**Round full-rim metal eyeglasses: product brief**

**Who and why**
- Adults who want a light, classic round metal frame for all-day wear.
- Opticians buy it with demo lenses, then fit prescription lenses.

**Look**
- Thin dark rims with gold-coloured trim. Away from the trim, a painted rim shows no more than 1 mm wide, seen square to the lens.
- Lenses 45 to 55 mm wide, nearly round (height at least 85% of width), 17 to 22 mm apart.

**Fit and use**
- Heads 140 to 160 mm wide, gripped with at least 0.5 N a side.
- The tops of the ears lie about 100 mm behind the lenses.
- Temples fold through at least 75 degrees for the case.
- Nose pads settle to the nose by themselves, at least 5 degrees each way. Worn pads are replaced from trade stock.
- Mass with demo lenses: 22 g at most.

**Service**
- An optician changes lenses with hand tools. Their edgers cut a 120 degree bevel.
- A fitter adjusts the frame to the face cold, with pliers.

**Strength and skin**
- ISO 12870 bridge test: 5 N front to back on the centre of one lens, the other lens held. Permanent set is at most 2% of the distance between lens centres.
- Worn against sweating skin every day. Nickel release must stay within the legal limit.

**Volume and cost**
- 20,000 frames a year.
- Works cost of 14 euros at most, demo lenses included.

**Maker**
- A metal spectacle-frame workshop.
- We have no swaging machine, and our wire bender does not take steel wire with a V groove.

---

**What loads a frame this thin**

Two cases matter. In wear, the temples are spread by the head. I take 0.95 N a side at the ear, about 96 mm behind the hinge, which puts 91 N mm on the hinge. In the bridge test, 5 N on one lens with the other held bends everything between them. The lens centres are about 70 mm apart, so the set allowed is 1.4 mm. The frame's own weight, under 0.2 N, is small beside both.

I choose a lens 50.2 mm wide and 47.5 high, 19.5 mm from its neighbour, in the middle of the range. In 1.5 mm acrylic it weighs about 3.3 g, so the pair takes a third of the mass.

**Getting a lens into a steel rim**

A closed rim would be cheapest, but the lens edge reaches 0.3 mm past the groove's lips. To pass it square-on, the rim would have to stretch 2π × 0.3 = 1.9 mm in a length of 156. That is 1.2%, more than twice what hard steel recovers from. So the rim is split at the temple side and drawn together by an M1.4 screw through two small lock blocks.

The rim is eyewire in hard 301 stainless, bought with its groove rolled in and wound to the outline and to the lens's 130 mm curve. The trade's V groove is out, as our bender won't take it in steel, so the groove is a U, 1.1 mm wide and 0.4 deep. The lens's 120 degree bevel bears on the two lips and clears the floor by 0.1 mm. The wire is 2.1 mm deep and 0.9 wide from the front. A full 1.0 mm would break the limit once painted. I want all the wall I can get, because in the bridge test the held rim is twisted beside the bridge. I estimate 120 N mm there; over 0.23 mm³ of section that is about 520 MPa of shear, close to what hard 301 bears.

The lens is edged 0.03 mm full and acts as the stop: 0.1 mm stays open between the lock faces, so the screw keeps the rim in tension. The outline is not a circle, so the lens can't turn.

**A bridge the fitter can bend**

A round wire 1.6 mm thick would be the simple bridge. The test puts 5 N × 41.3 mm = 206 N mm on its far end, or 510 MPa, which needs hard wire that a fitter can't set cold. I make the bar an ellipse instead, 1.6 mm high and 3.1 deep. Its weakest section, about 2.9 by 1.54 where it runs into the shoulder, has 160 MPa in bending, and twist adds a little. Moulded 316 stainless yields at about 175. It is metal injection moulded, which also gives the beaded feet and the seats that follow the rims. Whether 20,000 a year pays for its tool is for the costing.

**End pieces that let the rim open**

The end piece hides the split and carries the hinge. Fixed to both locks, it would hold the rim shut. It is therefore brazed to the upper lock only, and stands 0.4 mm clear of the lower one, too far for filler to cross. It turns back round a corner, so that the hinge pin lies about 6.6 mm behind the rim's mid-depth and the folded temple has room behind the lens. It is moulded in 316 like the bridge, with two beads along its face.

**Hinge and temple**

A spring hinge would grip more evenly, but it is a bought mechanism with a bulky housing beside a 1.5 mm wire, and the cost aim rules it out. I use a plain three-barrel hinge with an M1.4 screw. The screw squeezes the temple's 1.0 mm barrel in a fork 1.02 mm wide, and that friction holds the temple where it is left. The pin sits 1.7 mm inboard of the end piece's inner face, so on opening the temple butts against the end piece. Further spreading flexes the wire and the front.

The temple is hard 301 wire, 1.5 mm thick for the first 45 mm, then tapered to 1.2. Made 1.2 throughout, it would keep less than half of its stiffness. At the toe of the hinge braze, 9 mm from the pin, the stress is 0.95 N × 87 mm / 0.33 mm³ = 250 MPa. Hard wire bears that, but annealed it yields at about as much, so the brazing cycle must be proved here too. With no swager, the taper is ground. The hinge half is blanked from nickel silver and fits both sides.

For the tip, a pushed-on sleeve is the normal answer. Its bore would be 55 mm long and 1.2 across, and a core pin of 46 diameters would bend under the melt. So I mould PA6 straight on to the temple's core, and bend the two together while warm. The bend locks the tip. One mould serves both sides, as the temples differ only after bending. The tip is 2.2 mm across at its mouth, which leaves 0.5 mm of wall, and ends in a paddle 11 mm wide and 2 thick.

**Pads**

The pads are stock 13 mm screw-in silicone pads. Their lug has play in a small moulded steel box, and the M1.2 screw tightens on the box, not on the lug. The pad rocks 6.8 degrees each way until the lug meets the mouth. The screw enters from behind, where a driver reaches it with the lenses in. The box hangs on a goose-neck of 0.9 mm nickel silver wire, soft enough for pliers.

**Order of work**

1. Braze one lock block across each rim's ends, then saw it in two with a 0.4 mm cut.
2. Braze the rims to the bridge. Add the end pieces with the cut open, then the front hinges, and the pad arms with their boxes.
3. Braze the hinge halves to the temples.
4. Polish and gold plate; lacquer the gold pieces and paint the rims.
5. Mould on the tips and bend the temples.
6. Fit lenses, rim screws, pads and temples, and true the frame.

Every braze is a few seconds by induction, under 700 °C, to keep the wire's temper. All of them come before plating and plastics.

**Check against the brief**

- Lens 50.2 mm wide (45 to 55), height 95% of width (at least 85), gap 19.5 mm (17 to 22): met.
- Bare rim 0.9 mm, about 0.93 painted, 1 at most: met.
- Mass 18 g of the 22 allowed: met. Lenses take 6.6, rims 3.5, temple wires 2.9, the rest about 5.
- Grip of 0.5 N: not shown, with little to spare on narrow heads. With the temples splayed 2 degrees outward I would expect only 0.25 N at 140 mm, 0.5 at 150 and 0.7 at 160, because the thin front gives as well as the temples. Each end piece therefore turns in 3.6 degrees more, so that the temples run 1.6 degrees inward. That brings the temple 6 mm further in at the ear, which is worth 12 mm of head width: a 140 mm head is gripped as a 152 mm one would be, with 0.5 + 2 × 0.02 = 0.54 N. At 150 mm the grip is about 0.75 N and at 160 about 0.95. It is to be measured on samples, because the front's give is estimated and has yet to be worked out. If 140 mm falls short, the end pieces must turn in further.
- Ear bend starts about 102 mm behind the lenses, for ears at about 100: met, and the fitter can move it.
- Fold of 75 degrees: met. The first temple goes through 84 degrees, until its tip meets the other rim; the second stops a few degrees sooner on the first, but still reaches 79.
- Pad rock 6.8 degrees each way where 5 is asked, stock pads: met.
- Lens change with a screwdriver, 120 degree bevel: met. Cold adjustment at bridge, pad arms and ear bends: to be tried on samples.
- Bridge test: to be tested. It depends on the wire keeping a tensile yield of about 900 MPa beside the brazes. Fully annealed wire would fail, so the brazing cycle must be proved first. The bridge is close too: its set must be worked out at moulded 316's minimum yield, about 140 MPa, and the bar deepened if it's too much.
- Nickel release: to be tested. The lacquer over the plating is the barrier. Its resistance to sweat is to be tested as well.
- 20,000 a year: not shown. Each frame needs 14 brazing operations, which makes 280,000 a year, and the hours for them have to be worked out.
- Works cost of 14 euros: not costed. Parts, tools, brazing and finishing have to be priced before release. The plain hinge, one lens blank, one lock block, one tip mould and one pad-box moulding for both sides serve it.

Other points stay open. The 0.03 mm of lens fullness is less than the rims will scatter, so the first lens of each lot is tried in a rim and the edger corrected. That leaves the scatter from rim to rim, for which the gap between the locks must be widened. A worn tip must be cut off before a spare goes on. The paddle is much thicker than the sleeve's wall and may sink a little at its root, which must then be thinned.

design.py (build123d, millimetres) builds the pieces and their assembly, and ends with product, the parts list, where each made piece names the folder of its shop programs. Its other words: bodies: what moves as one, the first standing still; joins: how the copies of a body hold; joints: a tree, each at 0 in the pose drawn; stops: copies that meet at the end of a range; order: each copy with the way it comes from, and how far; show: about six seconds of the product at work; yearly: how many are made in a year; spec: the ratings, loads, sizes and flows of such a product.

FILE: design.py
"""Round full-rim metal eyeglasses. The wearer's left side (+x) is drawn; the right is its mirror image."""

from itertools import accumulate, pairwise
from math import acos, atan2, cos, degrees, radians, sin, tan

from build123d import *


MOULDED_STEEL = "stainless steel 316"  # metal injection moulded; ductile, so that a fitter can bend it cold
HARD_WIRE = "stainless spring steel 301"

# Lens and rim, about the lens centre: x to the temple side, y to the wearer, z up
LENS_WIDTH, LENS_GAP = 50.4, 19.3
SPLIT, SPLIT_ANGLE = (24.7, 7.9), 13  # where the rim opens, and the way its edge faces there
LENS_ARCS = [(57, 19.2), (50, None), (45, 17.3), (125, 25.9), (40, 21.3), (30, None), (13, 19.2)]  # degrees, radius; None closes the outline
LENS_THICK, LENS_CURVE = 1.5, 130  # base 4 demo lens; the rim is curved to it
LENS_CROWN = 2.3  # middle of the lens ahead of its edge
BEVEL, BEVEL_BLUNT = 120, 0.05  # the usual optician's bevel; it bears on both lips of the groove and clears its floor
LENS_GRIP = 0.03  # it is edged this much full, which the screw draws up as tension in the rim
RIM_FACE = 0.9
RIM_DEPTH, RIM_CORNER, GROOVE_DEPTH = 2.1, 0.2, 0.4  # eyewire that comes with its groove rolled in
RIM_WALL = RIM_FACE - GROOVE_DEPTH
GROOVE_WIDTH = RIM_DEPTH - 2 * RIM_WALL  # a U in place of the usual V, which the bender does not take in steel
LENS_FULL = LENS_GRIP - GROOVE_DEPTH + GROOVE_WIDTH / 2 / tan(radians(BEVEL / 2))  # the bevel's crest from the groove's floor, negative as it stops short of it
WRAP, TILT = 4, 6  # face-form angle, and pantoscopic tilt: the rims' bottoms lean toward the cheeks

# Slotted spectacle screws: thread, pitch, clearance hole, head diameter, head height, slot width
M14 = dict(d=1.4, pitch=0.3, clear=1.5, head=2, high=0.8, slot=0.35)
M12 = dict(d=1.2, pitch=0.25, clear=1.3, head=1.8, high=0.7, slot=0.3)
RIM_SCREW, HINGE_SCREW, PAD_SCREW = M14 | dict(length=2.5), M14 | dict(length=3), M12 | dict(length=3)

# Rim lock: one grooved block, tapped, brazed across the split and only then sawn in two
LOCK_WIDTH, LOCK_DEPTH, LOCK_LIP, LOCK_CORNER = 2.8, 3, 0.4, 0.3
LOCK_UPPER, LOCK_LOWER, LOCK_SINK = 1.7, 1.5, 0.6
LOCK_GAP = 0.1  # what the lens leaves of the saw's kerf, so that the screw keeps the rim in tension
BRAZE_GAP = 0.05

# Bridge: a bowed bar, with a shoulder and a beaded foot on each rim
BAR_HIGH, BAR_HALF = 1.6, 6.5
BAR_MIDDLE, BAR_END = (-1.7, 10.2), (-1.1, 9.5)  # y, z
SHOULDER = [(6, -1.2, 2.9, 8.8, 10.3), (7.2, -0.8, 2.9, 8.4, 10), (8.1, -0.4, 2.6, 7.6, 9.9), (9, 0, 2.2, 6.7, 9.3), (10.4, 0.1, 2.1, 6.9, 8.6)]  # x, y, depth, bottom, top
BAR_THICK, FOOT_THICK, FOOT_Y = 3.1, 2.2, 0.2  # front to back
FOOT = [(7.8, 8.6), (8.1, 5.2), (9.6, 4.3), (11, 4.3), (11, 8.6)]
FOOT_CORNER, FOOT_EDGE = 0.6, 0.35
FOOT_BEAD_AT, FOOT_BEAD_LEAN, FOOT_BEAD_D, FOOT_BEAD_LENGTH = (9.2, -0.7, 7.1), 14, 1, 3.6

# End piece: two beads, turned back round a corner
END_AT, END_RISE = (27.7, 8.7), 2.5  # where the corner starts; it rises outward, so the folded temples cross
END_HEIGHT, BEAD_R, BEAD_GROOVE_R = 3, 0.8, 0.2
END_FRONT, END_CORNER = 4.5, 2.4
END_THICK, END_RETURN, END_SEAT, SPLAY = 1.8, 5.7, 0.1, -1.6  # the temples run a little inward, to grip narrow heads
END_RELIEF = 0.4  # it stands clear of the saw cut and the lower lock, too far for filler to cross

# Three-barrel hinge, about its pin
BARREL_D, BARREL_HIGH, BARREL_PLAY = 2.8, 1, 0.02  # the fork is broached, the middle barrel ground; the screw takes up the play
BARREL_BORE = 1.45  # the middle barrel runs closely on the screw
FORK_TOP, FORK_BOTTOM, FORK_DEPTH = 1, -2, 2.8  # a thin top barrel that springs, a thick bottom one for the thread
PIN_INSET, LEAF_LENGTH, LEAF_THICK = 1.7, 5, 0.8
FOLD = 84  # the tip meets the other rim

# Temple: stout at the hinge, where it is brazed and bent most, and tapered to the core that takes the tip
CORE_D = 1.2
WIRE_D, FLAT_LENGTH, TAPER_AT = 1.5, 4, 45
FLAT_THICK, FLAT_WIDTH, FLAT_RUNOUT = 0.4 * WIRE_D, 1.96 * WIRE_D, 1.2 * WIRE_D
WIRE_X = PIN_INSET + END_THICK - WIRE_D / 2
RIB_LENGTH, RIB_WIDTH, RIB_TAPER = 9, 1.2, 2.5
FLAT_X, ROUND_X = WIRE_X + WIRE_D / 2 - FLAT_THICK, WIRE_X - WIRE_D / 2
RIB = [(FLAT_X, 0), (FLAT_X, FLAT_LENGTH), (ROUND_X, FLAT_LENGTH + FLAT_RUNOUT), (ROUND_X, RIB_LENGTH),
       (ROUND_X - RIB_WIDTH, RIB_LENGTH - RIB_TAPER), (0, BARREL_D / 2)]
TEMPLE_STRAIGHT, BOW, BOW_R = 59, 7.5, 150
EAR_STRAIGHT, EAR_BEND, EAR_R, EAR_LEG, EAR_TURN_IN = 17, 48, 25, 17.5, 30  # the core runs on to the paddle

# Temple tip: one smooth body, a round sleeve that swells and flattens into a paddle.
# Nylon, moulded on to the straight core and bent with it, in place of a pushed-on PVC sleeve, whose bore is too slender for a core pin
TIP_D, SLEEVE_LENGTH, SLEEVE_STEP = 2.5, 45, 3
TIP_MOUTH_D = 2.2
PADDLE = [(48, 2.5, 2.7), (50, 2.5, 3.2), (52, 2.4, 4.2), (54, 2.3, 6), (55.5, 2.2, 8), (57, 2.1, 9.8), (58.5, 2, 10.8), (60, 2, 11), (61.5, 2, 10.3),
          (63, 1.9, 8.5), (64, 1.7, 6.3), (64.6, 1.3, 4.1), (64.9, 0.7, 2.1), (65, 0.3, 0.7)]  # from the mouth, thickness, width
PADDLE_FULL = 0.4  # the flatter a section, the fuller it is than an ellipse
PADDLE_TWIST, PADDLE_CURL_R = 3, 20  # it stands more upright than the ear bend, and curls gently away from the head

# Pad arm: a goose neck whose flatted foot lies along the rim's back edge
ARM_D, ARM_R, ARM_ANGLE = 0.9, 1.5, 193  # the angle is the way the rim's edge faces at the middle of the foot
ARM_FOOT, ARM_FLAT, ARM_DROP, ARM_SWING = 3, 0.1, 2.6, 38

# Pad box, and the trade's all-clear screw-in pad, about the pad screw: x to the nose, y down the pad, z to the front
BOX_WIDTH, BOX_MOUTH, BOSS_D = 3.6, 1.6, 2.4
BOX_WALL, BOX_FRONT, BOX_POCKET, BOX_REAR, BOSS_HIGH = 0.5, 1.7, 0.8, 0.7, 0.25  # the screw enters from behind
SOCKET_D, SOCKET_DEPTH = ARM_D + 2 * BRAZE_GAP, 0.6  # takes the arm's end
INLAY_THICK, INLAY_LENGTH, INLAY_WIDTH, LUG_THICK, LUG_WIDTH = 0.5, 5, 2.2, 0.7, 2.2
PAD_LENGTH, PAD_THICK, PAD_RIM, PAD_OUT, PAD_DROP, PAD_LEAN = 13.2, 1.6, 1, 3, 0.3, 28
PAD_WIDTH = 6
PAD_SPLAY = 8  # the rear edges stand a little apart, as the nose widens toward the face
PAD_ROCK = 6.8  # each way, until the lug meets the box's mouth


def lens_arcs():
    """The lens edge as tangent arcs, from the split over the top: centre, radius, first angle, degrees."""
    angles = list(accumulate((turn for turn, _ in LENS_ARCS), initial=SPLIT_ANGLE))
    normals = [Vector(cos(radians(a)), sin(radians(a))) for a in angles]
    chords = [(b - a, r) for (a, b), (_, r) in zip(pairwise(normals), LENS_ARCS)]
    gap = sum((chord * r for chord, r in chords if r), Vector())
    brow, side = (chord for chord, r in chords if not r)
    closing = iter((gap.cross(side).Z / side.cross(brow).Z, gap.cross(brow).Z / brow.cross(side).Z))
    at, arcs = Vector(SPLIT), []
    for (turn, r), angle, normal, (chord, _) in zip(LENS_ARCS, angles, normals, chords):
        r = r or next(closing)
        arcs.append((at - normal * r, r, angle, turn))
        at += chord * r
    return arcs


def on_edge(angle, out=0):
    """The place on the lens edge, or so far out from it, that faces this way: x out of the lens, y to the wearer, z along the edge.
    The outline is cast on the lens's sphere from its far pole, so that its arcs stay arcs, and tangent."""
    centre, r, *_ = [arc for arc in lens_arcs() if arc[2] <= angle][-1]
    flat = Plane(Pos(centre.X, 0, centre.Y) * Rot(0, -angle, 0) * Pos(r, 0, 0))
    pole = Vector(0, 2 * LENS_CURVE - LENS_CROWN, 0)
    ray = (flat.origin - pole).normalized()
    x, z = (v - ray * 2 * v.dot(ray) for v in (flat.x_dir, flat.z_dir))
    slope = degrees(acos(1 - LENS_CROWN / LENS_CURVE))
    return Plane(pole - ray * 2 * LENS_CURVE * ray.Y, x, z).location * Rot(0, 0, -slope) * Pos(out, 0, 0)


def edge_arc(angle, turn, out=0):
    return Edge.make_three_point_arc(*(on_edge(angle + turn * part, out).position for part in (0, 0.5, 1)))


def round_the_edge(section):
    with BuildPart() as ring:
        sweep(on_edge(SPLIT_ANGLE) * section, Wire([edge_arc(angle, turn) for *_, angle, turn in lens_arcs()]))
    return ring.part


def vee(half):
    """The section of the bevel, to this distance before and behind the crest."""
    deep = half / tan(radians(BEVEL / 2))
    return [(-deep, -half), (0, 0), (-deep, half)]


def lens_outline(grow):
    with BuildSketch() as outline:
        with BuildLine():
            for centre, r, angle, turn in lens_arcs():
                CenterArc(centre, r + grow, angle, turn)
        make_face()
    return outline.face()


def opposite(place):
    """The same place on the right side, for a piece that is mirrored, or symmetric, about its own XZ plane."""
    plane = Plane(place)
    origin, x, z = (Vector(-v.X, v.Y, v.Z) for v in (plane.origin, plane.x_dir, plane.z_dir))
    return Plane(origin, x, z).location


# Places: the eye on the front; lock, end piece and pad arm on the eye; hinge, ear bend, tip and pad box on those
EYE = Pos(LENS_GAP / 2, 0, 0) * Rot(0, 0, WRAP) * Pos(LENS_WIDTH / 2, 0, 0)
LOCK = on_edge(SPLIT_ANGLE) * Pos(RIM_WALL + LOCK_WIDTH / 2, 0, 0)
END = Pos(END_AT[0], LOCK.position.Y - LOCK_DEPTH / 2 + END_SEAT, END_AT[1]) * Rot(-TILT, -END_RISE, 0)
END_TURN = 90 - WRAP - SPLAY
HINGE = Pos(0, END_CORNER, 0) * Rot(0, 0, END_TURN - 90) * Pos(END_CORNER - PIN_INSET, END_RETURN, 0)
EAR = Pos(WIRE_X - BOW_R, TEMPLE_STRAIGHT, 0) * Rot(0, 0, BOW) * Pos(BOW_R, 0, 0) * Rot(0, EAR_TURN_IN, 0)
LEG = Pos(0, EAR_STRAIGHT, -EAR_R) * Rot(-EAR_BEND, 0, 0) * Pos(0, 0, EAR_R)
TIP = LEG * Pos(0, EAR_LEG, 0) * Rot(0, -PADDLE_TWIST, 0)
ARM = on_edge(ARM_ANGLE) * Rot(0, 180, 0) * Pos(RIM_FACE / 2 - RIM_WALL, (RIM_DEPTH + ARM_D) / 2 - ARM_FLAT, -ARM_FOOT / 2)
NECK = Pos(0, 0, ARM_FOOT) * Rot(0, 0, -ARM_SWING)
SOCKET = Pos(0, 0, (BOX_POCKET + BOX_FRONT) / 2) * Rot(0, 0, ARM_ANGLE - 180 - PAD_LEAN) * Pos(0, SOCKET_DEPTH - BOX_WIDTH / 2, 0)
BOX = NECK * Pos(0, 2 * ARM_R, -ARM_DROP) * Rot(0, 0, ARM_SWING - PAD_SPLAY) * Rot(90, 0, 180) * SOCKET.inverse()


def make_rim():
    with BuildSketch() as section:
        with Locations((RIM_WALL - RIM_FACE / 2, 0)):
            RectangleRounded(RIM_FACE, RIM_DEPTH, RIM_CORNER)
        Rectangle(RIM_FACE, GROOVE_WIDTH, align=(Align.MAX, Align.CENTER), mode=Mode.SUBTRACT)
    with BuildPart() as rim:
        add(round_the_edge(section.face()))
        with Locations(on_edge(SPLIT_ANGLE)):
            Box(4 * RIM_FACE, 2 * RIM_DEPTH, LOCK_GAP, mode=Mode.SUBTRACT)
    return rim.part


def lens_blank():
    with BuildPart() as blank:
        Cylinder(LENS_WIDTH / 2 + 2, LENS_WIDTH, rotation=(90, 0, 0))
        with Locations(Pos(0, LENS_CURVE - LENS_CROWN, 0) * Rot(0, 0, 90)):
            Sphere(LENS_CURVE + LENS_THICK / 2, mode=Mode.INTERSECT)
            Sphere(LENS_CURVE - LENS_THICK / 2, mode=Mode.SUBTRACT)
    return blank.part


def make_lens():
    with BuildSketch() as waste:
        with Locations((-BEVEL_BLUNT, 0)):
            Rectangle(4 * LENS_THICK, 4 * LENS_THICK, align=(Align.MIN, Align.CENTER))
        Polygon(*vee(2 * LENS_THICK), (0, 2 * LENS_THICK), (LENS_THICK, 0), (0, -2 * LENS_THICK), align=None)
    with BuildPart() as lens:
        add(lens_blank())
        add(round_the_edge(Pos(LENS_FULL, 0) * waste.face()), mode=Mode.SUBTRACT)
    return lens.part


def lock_half(thick, hole):
    with BuildPart() as lock:
        with BuildSketch():
            with Locations((-LOCK_LIP / 2, 0)):
                RectangleRounded(LOCK_WIDTH + LOCK_LIP, LOCK_DEPTH, LOCK_CORNER)
            with Locations((-LOCK_WIDTH, 0)):
                Rectangle(LOCK_WIDTH, RIM_DEPTH + 2 * BRAZE_GAP, mode=Mode.SUBTRACT)
        extrude(amount=thick)
        Hole(hole / 2)
    return lock.part


def make_upper_lock():
    return lock_half(LOCK_UPPER, M14["d"])


def make_lower_lock():
    """Drawn as it lies on its sawn face; the screw's head is sunk in the other."""
    with BuildPart() as lock:
        add(lock_half(LOCK_LOWER, M14["clear"]))
        with Locations((0, 0, LOCK_LOWER)):
            Hole(M14["head"] / 2 + 0.05, LOCK_SINK)
    return lock.part


def make_bridge():
    with BuildPart() as bridge:
        with BuildSketch(Plane.XZ.offset(-FOOT_Y)) as foot:
            Polygon(*FOOT, align=None)
            fillet(foot.vertices(), FOOT_CORNER)
        extrude(amount=FOOT_THICK / 2, both=True)
        fillet(bridge.faces().filter_by(Axis.Y).edges(), FOOT_EDGE)
        for x, y, depth, bottom, top in SHOULDER:
            with BuildSketch(Plane.YZ.offset(x)), Locations((y, (bottom + top) / 2)):
                Ellipse(depth / 2, (top - bottom) / 2)
        loft()
        with BuildPart(Pos(FOOT_BEAD_AT) * Rot(0, FOOT_BEAD_LEAN, 0)) as bead:
            Cylinder(FOOT_BEAD_D / 2, FOOT_BEAD_LENGTH)
            fillet(bead.edges().filter_by(GeomType.CIRCLE), 0.45 * FOOT_BEAD_D)
        extrude(EYE * (Plane.XZ * lens_outline(RIM_WALL)), RIM_DEPTH, both=True, mode=Mode.SUBTRACT)  # seat for the rim
        with BuildLine():
            TangentArc((0, *BAR_MIDDLE), (BAR_HALF, *BAR_END), tangent=(1, 0, 0))
        with BuildSketch(Plane.YZ), Locations(BAR_MIDDLE):
            Ellipse(BAR_THICK / 2, BAR_HIGH / 2)
        sweep()
        mirror(about=Plane.YZ)
    return bridge.part


def make_end_piece():
    with BuildPart() as end:
        with BuildLine():
            front = Line((-END_FRONT, 0), (0, 0))
            corner = JernArc(front @ 1, front % 1, END_CORNER, END_TURN)
            PolarLine(corner @ 1, END_RETURN, END_TURN)
        with BuildSketch(Plane.YZ.offset(-END_FRONT)) as section:
            with Locations((BEAD_R - END_THICK, 0)), GridLocations(0, END_HEIGHT - 2 * BEAD_R, 1, 2):
                Circle(BEAD_R)
            Rectangle(END_THICK - BEAD_R, END_HEIGHT, align=(Align.MAX, Align.CENTER))
            split(bisect_by=Plane.YZ, keep=Keep.BOTTOM)
            fillet(section.vertices().sort_by_distance((-END_THICK, 0))[0], BEAD_GROOVE_R)
        sweep()
        lock_front = END.inverse() * LOCK * Pos(LOCK_WIDTH / 2 + END_RELIEF, -LOCK_DEPTH / 2, 0)
        with Locations(lock_front):  # flat seat on the upper lock
            Box(2 * END_FRONT, END_THICK, 3 * END_HEIGHT, align=(Align.MAX, Align.MIN, Align.CENTER), mode=Mode.SUBTRACT)
        with Locations(lock_front * Pos(0, -END_RELIEF, END_RELIEF)):
            Box(2 * END_FRONT, END_THICK, END_HEIGHT, align=(Align.MAX, Align.MIN, Align.MAX), mode=Mode.SUBTRACT)
        split(bisect_by=Plane(END.inverse() * on_edge(SPLIT_ANGLE) * Pos(-GROOVE_DEPTH, 0, 0) * Rot(0, 90, 0)))  # flush with the rim's inner edge
    return end.part


def make_front_hinge():
    """Only the leaf is brazed: the barrels stand clear of the end piece, so that the screw can draw them together."""
    r = BARREL_D / 2
    with BuildPart() as hinge:
        with BuildSketch(Plane.XY.offset(FORK_BOTTOM)):
            Circle(r)
            Polygon((-r, 0), (PIN_INSET - LEAF_THICK, -LEAF_LENGTH), (PIN_INSET, -LEAF_LENGTH), (PIN_INSET, -FORK_DEPTH), (r, -FORK_DEPTH), (r, 0), align=None)
        extrude(amount=FORK_TOP - FORK_BOTTOM)
        Box(4 * PIN_INSET, 2 * FORK_DEPTH, BARREL_HIGH + BARREL_PLAY, mode=Mode.SUBTRACT)
        Hole(M14["d"] / 2)
        Cylinder(M14["clear"] / 2, FORK_TOP, align=(Align.CENTER, Align.CENTER, Align.MIN), mode=Mode.SUBTRACT)
    return hinge.part


def make_temple_hinge():
    """The middle barrel, with a rib that backs the temple's flat as far as the round wire."""
    with BuildPart() as hinge:
        with BuildSketch():
            Polygon(*RIB, (0, 0), align=None)
            Circle(BARREL_D / 2)
        extrude(amount=BARREL_HIGH / 2, both=True)
        Hole(BARREL_BORE / 2)
    return hinge.part


def ear_path():
    with BuildLine() as path:
        straight = Line((0, 0, 0), (0, EAR_STRAIGHT, 0))
        bend = TangentArc(straight @ 1, LEG.position, tangent=straight % 1)
        Line(bend @ 1, TIP.position)
    return path.wire()


def wire(d, path):
    with BuildPart() as rod:
        with BuildSketch(Plane(path @ 0, z_dir=path % 0)):
            Circle(d / 2)
        sweep(path=path)
    return rod.part


def core_path():
    bow = Edge.make_tangent_arc((WIRE_X, TEMPLE_STRAIGHT), (0, 1), EAR.position)
    return Wire([bow, *(EAR * ear_path()).edges()])


def make_temple(core=core_path()):
    with BuildPart() as temple:
        with BuildSketch(Plane.XZ.offset(-FLAT_LENGTH)) as flat, Locations((WIRE_X + (WIRE_D - FLAT_THICK) / 2, 0)):
            Rectangle(FLAT_THICK, FLAT_WIDTH)
        extrude(amount=FLAT_LENGTH)
        with BuildSketch(Plane.XZ.offset(-FLAT_LENGTH - FLAT_RUNOUT)) as round_end, Locations((WIRE_X, 0)):
            Circle(WIRE_D / 2)
        extrude(amount=FLAT_LENGTH + FLAT_RUNOUT - TAPER_AT)
        loft([flat.sketch.face(), round_end.sketch.face()], ruled=True)
        with Locations(Pos(WIRE_X, TAPER_AT, 0) * Rot(-90, 0, 0)):
            Cone(WIRE_D / 2, CORE_D / 2, TEMPLE_STRAIGHT - TAPER_AT, align=(Align.CENTER, Align.CENTER, Align.MIN))
        add(wire(CORE_D, core))
    return temple.part


def tip_spine():
    """The tip's centre line, about the end of the core: y along the core, x through the paddle."""
    with BuildLine() as spine:
        add(TIP.inverse() * ear_path())
        JernArc((0, 0), (0, 1), PADDLE_CURL_R, -45)
    return spine.wire()


def tip_sections(spine):
    """Points round the tip at each of its rows: circles along the sleeve, full ovals in the paddle."""
    circle = [(cos(radians(a)), sin(radians(a))) for a in range(10, 360, 20)]
    sleeve = [(at, *[TIP_MOUTH_D + (TIP_D - TIP_MOUTH_D) * at / SLEEVE_LENGTH] * 2) for at in range(0, SLEEVE_LENGTH + 1, SLEEVE_STEP)]
    for at, thick, wide in sleeve + PADDLE:
        ahead = spine % (at / spine.length)
        plane = Plane(spine @ (at / spine.length), ahead.cross(Vector(0, 0, 1)), ahead)
        n = 2 + PADDLE_FULL * (wide / thick - 1)
        yield [plane.from_local_coords(Vector(thick * u, wide * v) / 2 / (abs(u) ** n + abs(v) ** n) ** (1 / n)) for u, v in circle]


def make_tip(spine=tip_spine()):
    with BuildPart() as tip:
        loft([Face(Wire([Edge.make_spline(points, periodic=True, parameters=list(range(len(points) + 1)))])) for points in tip_sections(spine)])
        add(wire(CORE_D, spine.trim(0, ear_path().length / spine.length)), mode=Mode.SUBTRACT)
    return tip.part


def make_pad_arm():
    top, far = (NECK * Pos(0, ARM_R, ARM_R)).position, (NECK * Pos(0, 2 * ARM_R, 0)).position
    with BuildPart() as arm:
        with BuildLine():
            Line((0, 0, 0), NECK.position)
            ThreePointArc(NECK.position, top, far)
            Line(far, far - (0, 0, ARM_DROP))
        with BuildSketch():
            Circle(ARM_D / 2)
        sweep()
        split(bisect_by=Plane.XZ.offset(ARM_D / 2 - ARM_FLAT), keep=Keep.BOTTOM)
    return arm.part


def pad_box_blank():
    with BuildPart() as box:
        with BuildSketch(Plane.XY.offset(-BOX_POCKET / 2 - BOX_REAR)):
            Circle(BOX_WIDTH / 2)
            Rectangle(BOX_WIDTH, BOX_WIDTH, align=(Align.MIN, Align.CENTER))
        extrude(amount=BOX_REAR + BOX_POCKET + BOX_FRONT)
        with BuildSketch(Plane.XY.offset(BOX_POCKET / 2 + BOX_FRONT)):
            Circle(BOSS_D / 2)
        extrude(amount=BOSS_HIGH)
        fillet(box.edges().group_by(Axis.Z)[-1], 0.8 * BOSS_HIGH)
        with BuildSketch():
            Circle(BOX_WIDTH / 2 - BOX_WALL)
            Rectangle(BOX_WIDTH, BOX_WIDTH - 2 * BOX_WALL, align=(Align.MIN, Align.CENTER))
        extrude(amount=BOX_POCKET / 2, both=True, mode=Mode.SUBTRACT)
        split(bisect_by=Plane.YZ.offset(BOX_MOUTH), keep=Keep.BOTTOM)
    return box.part


def make_pad_box():
    with BuildPart() as box:
        add(pad_box_blank())
        Hole(M12["d"] / 2)
        Cylinder(M12["clear"] / 2, BOX_WIDTH, align=(Align.CENTER, Align.CENTER, Align.MAX), mode=Mode.SUBTRACT)
        with Locations(SOCKET * Rot(90, 0, 0)):
            Cylinder(SOCKET_D / 2, BOX_WIDTH, align=(Align.CENTER, Align.CENTER, Align.MIN), mode=Mode.SUBTRACT)
    return box.part

def make_pad_core():
    """A small clear plate inside the pad, and the pierced lug that stands on it."""
    with BuildPart() as core:
        with BuildSketch():
            Circle(LUG_WIDTH / 2)
            Rectangle(PAD_OUT, LUG_WIDTH, align=(Align.MIN, Align.CENTER))
            Circle(M12["clear"] / 2, mode=Mode.SUBTRACT)
        extrude(amount=LUG_THICK / 2, both=True)
        with BuildSketch(Plane.YZ.offset(PAD_OUT)):
            SlotOverall(INLAY_LENGTH, INLAY_WIDTH)
        extrude(amount=INLAY_THICK / 2, both=True)
    return core.part


def make_nose_pad():
    """A slim oval, crowned on both faces and thinning to a round rim."""
    with BuildPart() as button:
        with BuildSketch() as section:
            with BuildLine():
                crown = TangentArc((PAD_THICK / 2, 0), (PAD_RIM / 2, PAD_WIDTH / 2), tangent=(0, 1))
                Line(crown @ 0, (0, 0))
                Line(crown @ 1, (0, PAD_WIDTH / 2))
                mirror(about=Plane.YZ)
            make_face()
            fillet(section.vertices().group_by(Axis.Y)[-1], 0.45 * PAD_RIM)
        revolve(axis=Axis.X)
        scale(by=(1, PAD_LENGTH / PAD_WIDTH, 1), about=(0, 0, 0))
    with BuildPart() as pad:
        add(Pos(PAD_OUT, PAD_DROP) * button.part)
        add(make_pad_core(), mode=Mode.SUBTRACT)
    return pad.part


def make_screw(size):
    with BuildPart() as screw:
        Cylinder(size["head"] / 2, size["high"], align=(Align.CENTER, Align.CENTER, Align.MIN))
        fillet(screw.edges().group_by(Axis.Z)[-1], size["high"] * 0.35)
        with Locations((0, 0, size["high"])):
            Box(2 * size["head"], size["slot"], size["high"], mode=Mode.SUBTRACT)
        Cylinder(size["d"] / 2, size["length"], align=(Align.CENTER, Align.CENTER, Align.MAX))
        chamfer(screw.edges().group_by(Axis.Z)[0], size["pitch"] * 0.6)
    return screw.part


def right(piece):
    return piece.mirror(Plane.XZ)


heel = (EYE * on_edge(270) * Pos(RIM_WALL, RIM_CORNER - RIM_DEPTH / 2, 0)).position
paddle = Plane(EYE * END * HINGE * EAR * TIP)
reach = [paddle.from_local_coords(point) - heel for section in tip_sections(tip_spine()) for point in section]
LEAN = min(degrees(atan2(to.Z, to.Y)) for to in reach)
FRONT = Rot(-LEAN, 0, 0) * Pos(0, -heel.Y, -heel.Z)


def both(place):
    return [FRONT * EYE * place, opposite(FRONT * EYE * place)]


eyes, locks, ends, arms = both(Pos()), both(LOCK), both(END), both(ARM)
hinges, tips, boxes = both(END * HINGE), both(END * HINGE * EAR * TIP), both(ARM * BOX)

if __name__ == "__main__":
    rim, lens, upper_lock, lower_lock = make_rim(), make_lens(), make_upper_lock(), make_lower_lock()
    end_piece, front_hinge, temple_hinge = make_end_piece(), make_front_hinge(), make_temple_hinge()
    temple, tip, pad_arm, pad_box = make_temple(), make_tip(), make_pad_arm(), make_pad_box()
    pad_core, nose_pad = make_pad_core(), make_nose_pad()
    rim_screw, hinge_screw, pad_screw = make_screw(RIM_SCREW), make_screw(HINGE_SCREW), make_screw(PAD_SCREW)
    assembly = Compound(children=[
        FRONT * make_bridge(),  # Bridge-1
        eyes[0] * rim,  # Left rim-1
        eyes[1] * right(rim),  # Right rim-1
        eyes[0] * lens,  # Left lens-1
        eyes[1] * right(lens),  # Right lens-1
        *[at * Pos(0, 0, LOCK_GAP / 2) * upper_lock for at in locks],  # Upper lock
        *[at * Rot(180, 0, 0) * Pos(0, 0, LOCK_GAP / 2) * lower_lock for at in locks],  # Lower lock
        *[at * Rot(180, 0, 0) * Pos(0, 0, LOCK_GAP / 2 + LOCK_LOWER - LOCK_SINK) * rim_screw for at in locks],  # Rim screw
        ends[0] * end_piece,  # Left end piece-1
        ends[1] * right(end_piece),  # Right end piece-1
        hinges[0] * front_hinge,  # Left front hinge-1
        hinges[1] * right(front_hinge),  # Right front hinge-1
        *[at * temple_hinge for at in (hinges[0], hinges[1] * Rot(180, 0, 0))],  # Temple hinge
        *[at * Pos(0, 0, FORK_TOP) * hinge_screw for at in hinges],  # Hinge screw
        hinges[0] * temple,  # Left temple-1
        hinges[1] * right(temple),  # Right temple-1
        tips[0] * tip,  # Left tip-1
        tips[1] * right(tip),  # Right tip-1
        arms[0] * pad_arm,  # Left pad arm-1
        arms[1] * right(pad_arm),  # Right pad arm-1
        boxes[0] * pad_box,  # Left pad box-1
        boxes[1] * right(pad_box),  # Right pad box-1
        *[at * pad_core for at in boxes],  # Pad core
        *[at * nose_pad for at in boxes],  # Nose pad
        *[at * Rot(180, 0, 0) * Pos(0, 0, BOX_POCKET / 2 + BOX_REAR) * pad_screw for at in boxes],  # Pad screw
    ])


def way(place, *vector):
    return list((place * Pos(*vector)).position - place.position)


def made(name, material, finish, **more):
    return {name: {"folder": name.lower().replace(" ", "_"), "material": material, "finish": finish, **more}}


def pair(name, *words, **more):
    return made(f"Left {name}", *words, **more) | made(f"Right {name}", *words, **more)


def bought(name, size):
    thread = {"male": True, "d": size["d"], "pitch": size["pitch"], "from": [0, 0, 0], "to": [0, 0, -size["length"]]}
    return {name: {"bought": f"spectacle screw M{size['d']} x {size['length']}, head {size['head']}, slotted, stainless, gold plated, with locking patch",
                   "material": "stainless steel 304", "finish": "gold", "grams": 0.04, "threads": [thread]}}


SIDES = [(1, "Left", "Right"), (2, "Right", "Left")]
bodies, joins, joints, stops = {"front": []}, [], [], []
brazing, fitting = [{"put": ["Bridge-1"]}], []
for (n, side, other), eye, lock, arm, hinge, box in zip(SIDES, eyes, locks, arms, hinges, boxes):
    hand, fold, rock = (1 if n == 1 else -1), f"{side.lower()} fold", f"{side.lower()} rock"
    bodies[f"{side} temple"] = [f"{side} temple-1", f"Temple hinge-{n}", f"{side} tip-1"]
    bodies[f"{side} pad"] = [f"Pad core-{n}", f"Nose pad-{n}"]
    # Each seam is a silver braze of a few seconds by induction, under 700 C, so that the wire keeps most of its temper. The end piece is brazed after the lock is sawn, with the kerf open
    joins += [[a, b, "solder"] for a, b in (
        (f"{side} rim-1", "Bridge-1"), (f"Upper lock-{n}", f"{side} rim-1"), (f"Lower lock-{n}", f"{side} rim-1"),
        (f"{side} end piece-1", f"Upper lock-{n}"), (f"{side} front hinge-1", f"{side} end piece-1"), (f"Temple hinge-{n}", f"{side} temple-1"),
        (f"{side} pad arm-1", f"{side} rim-1"), (f"{side} pad box-1", f"{side} pad arm-1"))]
    joins += [[f"{side} rim-1", f"{side} lens-1", "clamp"], [f"{side} tip-1", f"{side} temple-1", "overmould"]]
    joints += [
        {"name": fold, "type": "hinge", "on": "front", "moves": f"{side} temple", "at": hinge.position, "axis": way(hinge, 0, 0, hand),
         "range": [0, FOLD], "lifted": True, "holds_by": [f"Temple hinge-{n}", f"{side} front hinge-1"]},
        {"name": rock, "type": "hinge", "on": "front", "moves": f"{side} pad", "at": box.position, "axis": way(box, 0, 0, hand),
         "range": [-PAD_ROCK, PAD_ROCK], "holds_by": "load"}]
    stops += [{"joint": fold, "at": 0, "between": [f"{side} temple-1", f"{side} end piece-1"]},
              {"joint": fold, "at": FOLD, "between": [f"{side} tip-1", f"{other} rim-1"]}]
    stops += [{"joint": rock, "at": at, "between": [f"Pad core-{n}", f"{side} pad box-1"]} for at in (-PAD_ROCK, PAD_ROCK)]
    brazing += [
        {"group": f"{side} lock", "steps": [{"put": [f"Upper lock-{n}"]}, {"put": [f"Lower lock-{n}"], "from": way(lock, 0, 0, -1), "travel": 4}]},
        {"group": f"{side} eye", "steps": [{"put": [f"{side} rim-1"]}, {"put": [f"@{side} lock"], "from": way(lock, 1, 0, 0), "travel": 10}]},  # as one block, then sawn
        {"put": [f"@{side} eye"], "from": way(eye, 1, 0, 0), "travel": 10},
        {"put": [f"{side} end piece-1"], "from": way(eye, 0, -hand, 0), "travel": 15},
        {"put": [f"{side} front hinge-1"], "from": way(hinge, 0, hand, 0), "travel": 10},
        {"group": f"{side} pad arm", "steps": [{"put": [f"{side} pad arm-1"]}, {"put": [f"{side} pad box-1"], "from": way(arm, 0, 0, -1), "travel": 6}]},
        {"put": [f"@{side} pad arm"], "from": way(eye, 0, hand, 0), "travel": 10}]
    fitting += [
        {"put": [f"{side} lens-1"], "from": way(eye, -1, -hand, 0), "travel": 10,
         "turn": {"at": (lock * Pos(-LOCK_WIDTH / 2 - RIM_WALL, 0, 0)).position, "axis": way(eye, 0, 0, hand), "angle": 20}},
        {"put": [f"Rim screw-{n}"], "from": way(lock, 0, 0, -1), "travel": 6},
        {"put": [f"Pad core-{n}", f"Nose pad-{n}"], "from": way(box, 1, 0, 0), "travel": 4},
        {"put": [f"Pad screw-{n}"], "from": way(box, 0, 0, -1), "travel": 8},
        {"group": f"{side} temple", "steps": [
            {"put": [f"{side} temple-1"]}, {"put": [f"Temple hinge-{n}"], "from": way(hinge, -1, 0, 0), "travel": 6},
            {"put": [f"{side} tip-1"], "from": way(hinge, 0, hand, 0), "travel": 70}]},  # moulded on
        {"put": [f"@{side} temple"], "from": way(hinge, 0, hand, 0), "travel": 10},
        {"put": [f"Hinge screw-{n}"], "from": way(hinge, 0, 0, 1), "travel": 6}]

PAD = "screw-in nose pad, oval, 13 mm, clear silicone on a clear polycarbonate core"
product = {
    "name": "Round metal eyeglasses",
    "yearly": 20000,
    "pieces": made("Bridge", MOULDED_STEEL, "gold")
    | pair("rim", HARD_WIRE, "#3a241b paint", flexible=True)
    | pair("lens", "acrylic", "clear")
    | made("Upper lock", "nickel silver", "gold")
    | made("Lower lock", "nickel silver", "gold")
    | pair("end piece", MOULDED_STEEL, "gold")
    | pair("front hinge", MOULDED_STEEL, "gold")
    | made("Temple hinge", "nickel silver", "gold")
    | pair("temple", HARD_WIRE, "gold", set=True)
    | pair("tip", "PA6", "#3d2c2e plastic", set=True)
    | pair("pad arm", "nickel silver", "gold")
    | pair("pad box", MOULDED_STEEL, "gold")
    | {"Pad core": {"bought": PAD, "material": "PC", "finish": "clear", "grams": 0.01},
       "Nose pad": {"bought": PAD, "material": "silicone", "finish": "clear", "grams": 0.09}}
    | bought("Rim screw", RIM_SCREW) | bought("Hinge screw", HINGE_SCREW) | bought("Pad screw", PAD_SCREW),
    "bodies": bodies,
    "joins": joins,
    "joints": joints,
    "stops": stops,
    "order": brazing + fitting,
    "show": [{"move": {"left fold": FOLD - 1}, "seconds": 1.3}, {"move": {"right fold": FOLD - 5}, "seconds": 1.3},
             {"move": {"right fold": 0}, "seconds": 1.1}, {"move": {"left fold": 0}, "seconds": 1.1},
             *({"move": {"left rock": to, "right rock": to}, "seconds": 0.4} for to in (PAD_ROCK - 1, 1 - PAD_ROCK, 0))],
    "spec": {"size": [133.1, 144.6, 48.7], "grams": 18,
             "loads": [*({"joint": f"{side} fold", "newtons": 0.95} for side in ("left", "right")),  # grip on the widest head
                       {"on": "Left lens-1", "newtons": 5, "way": way(FRONT, 0, 1, 0)}]},  # ISO 12870 bridge test, with the other lens held
}
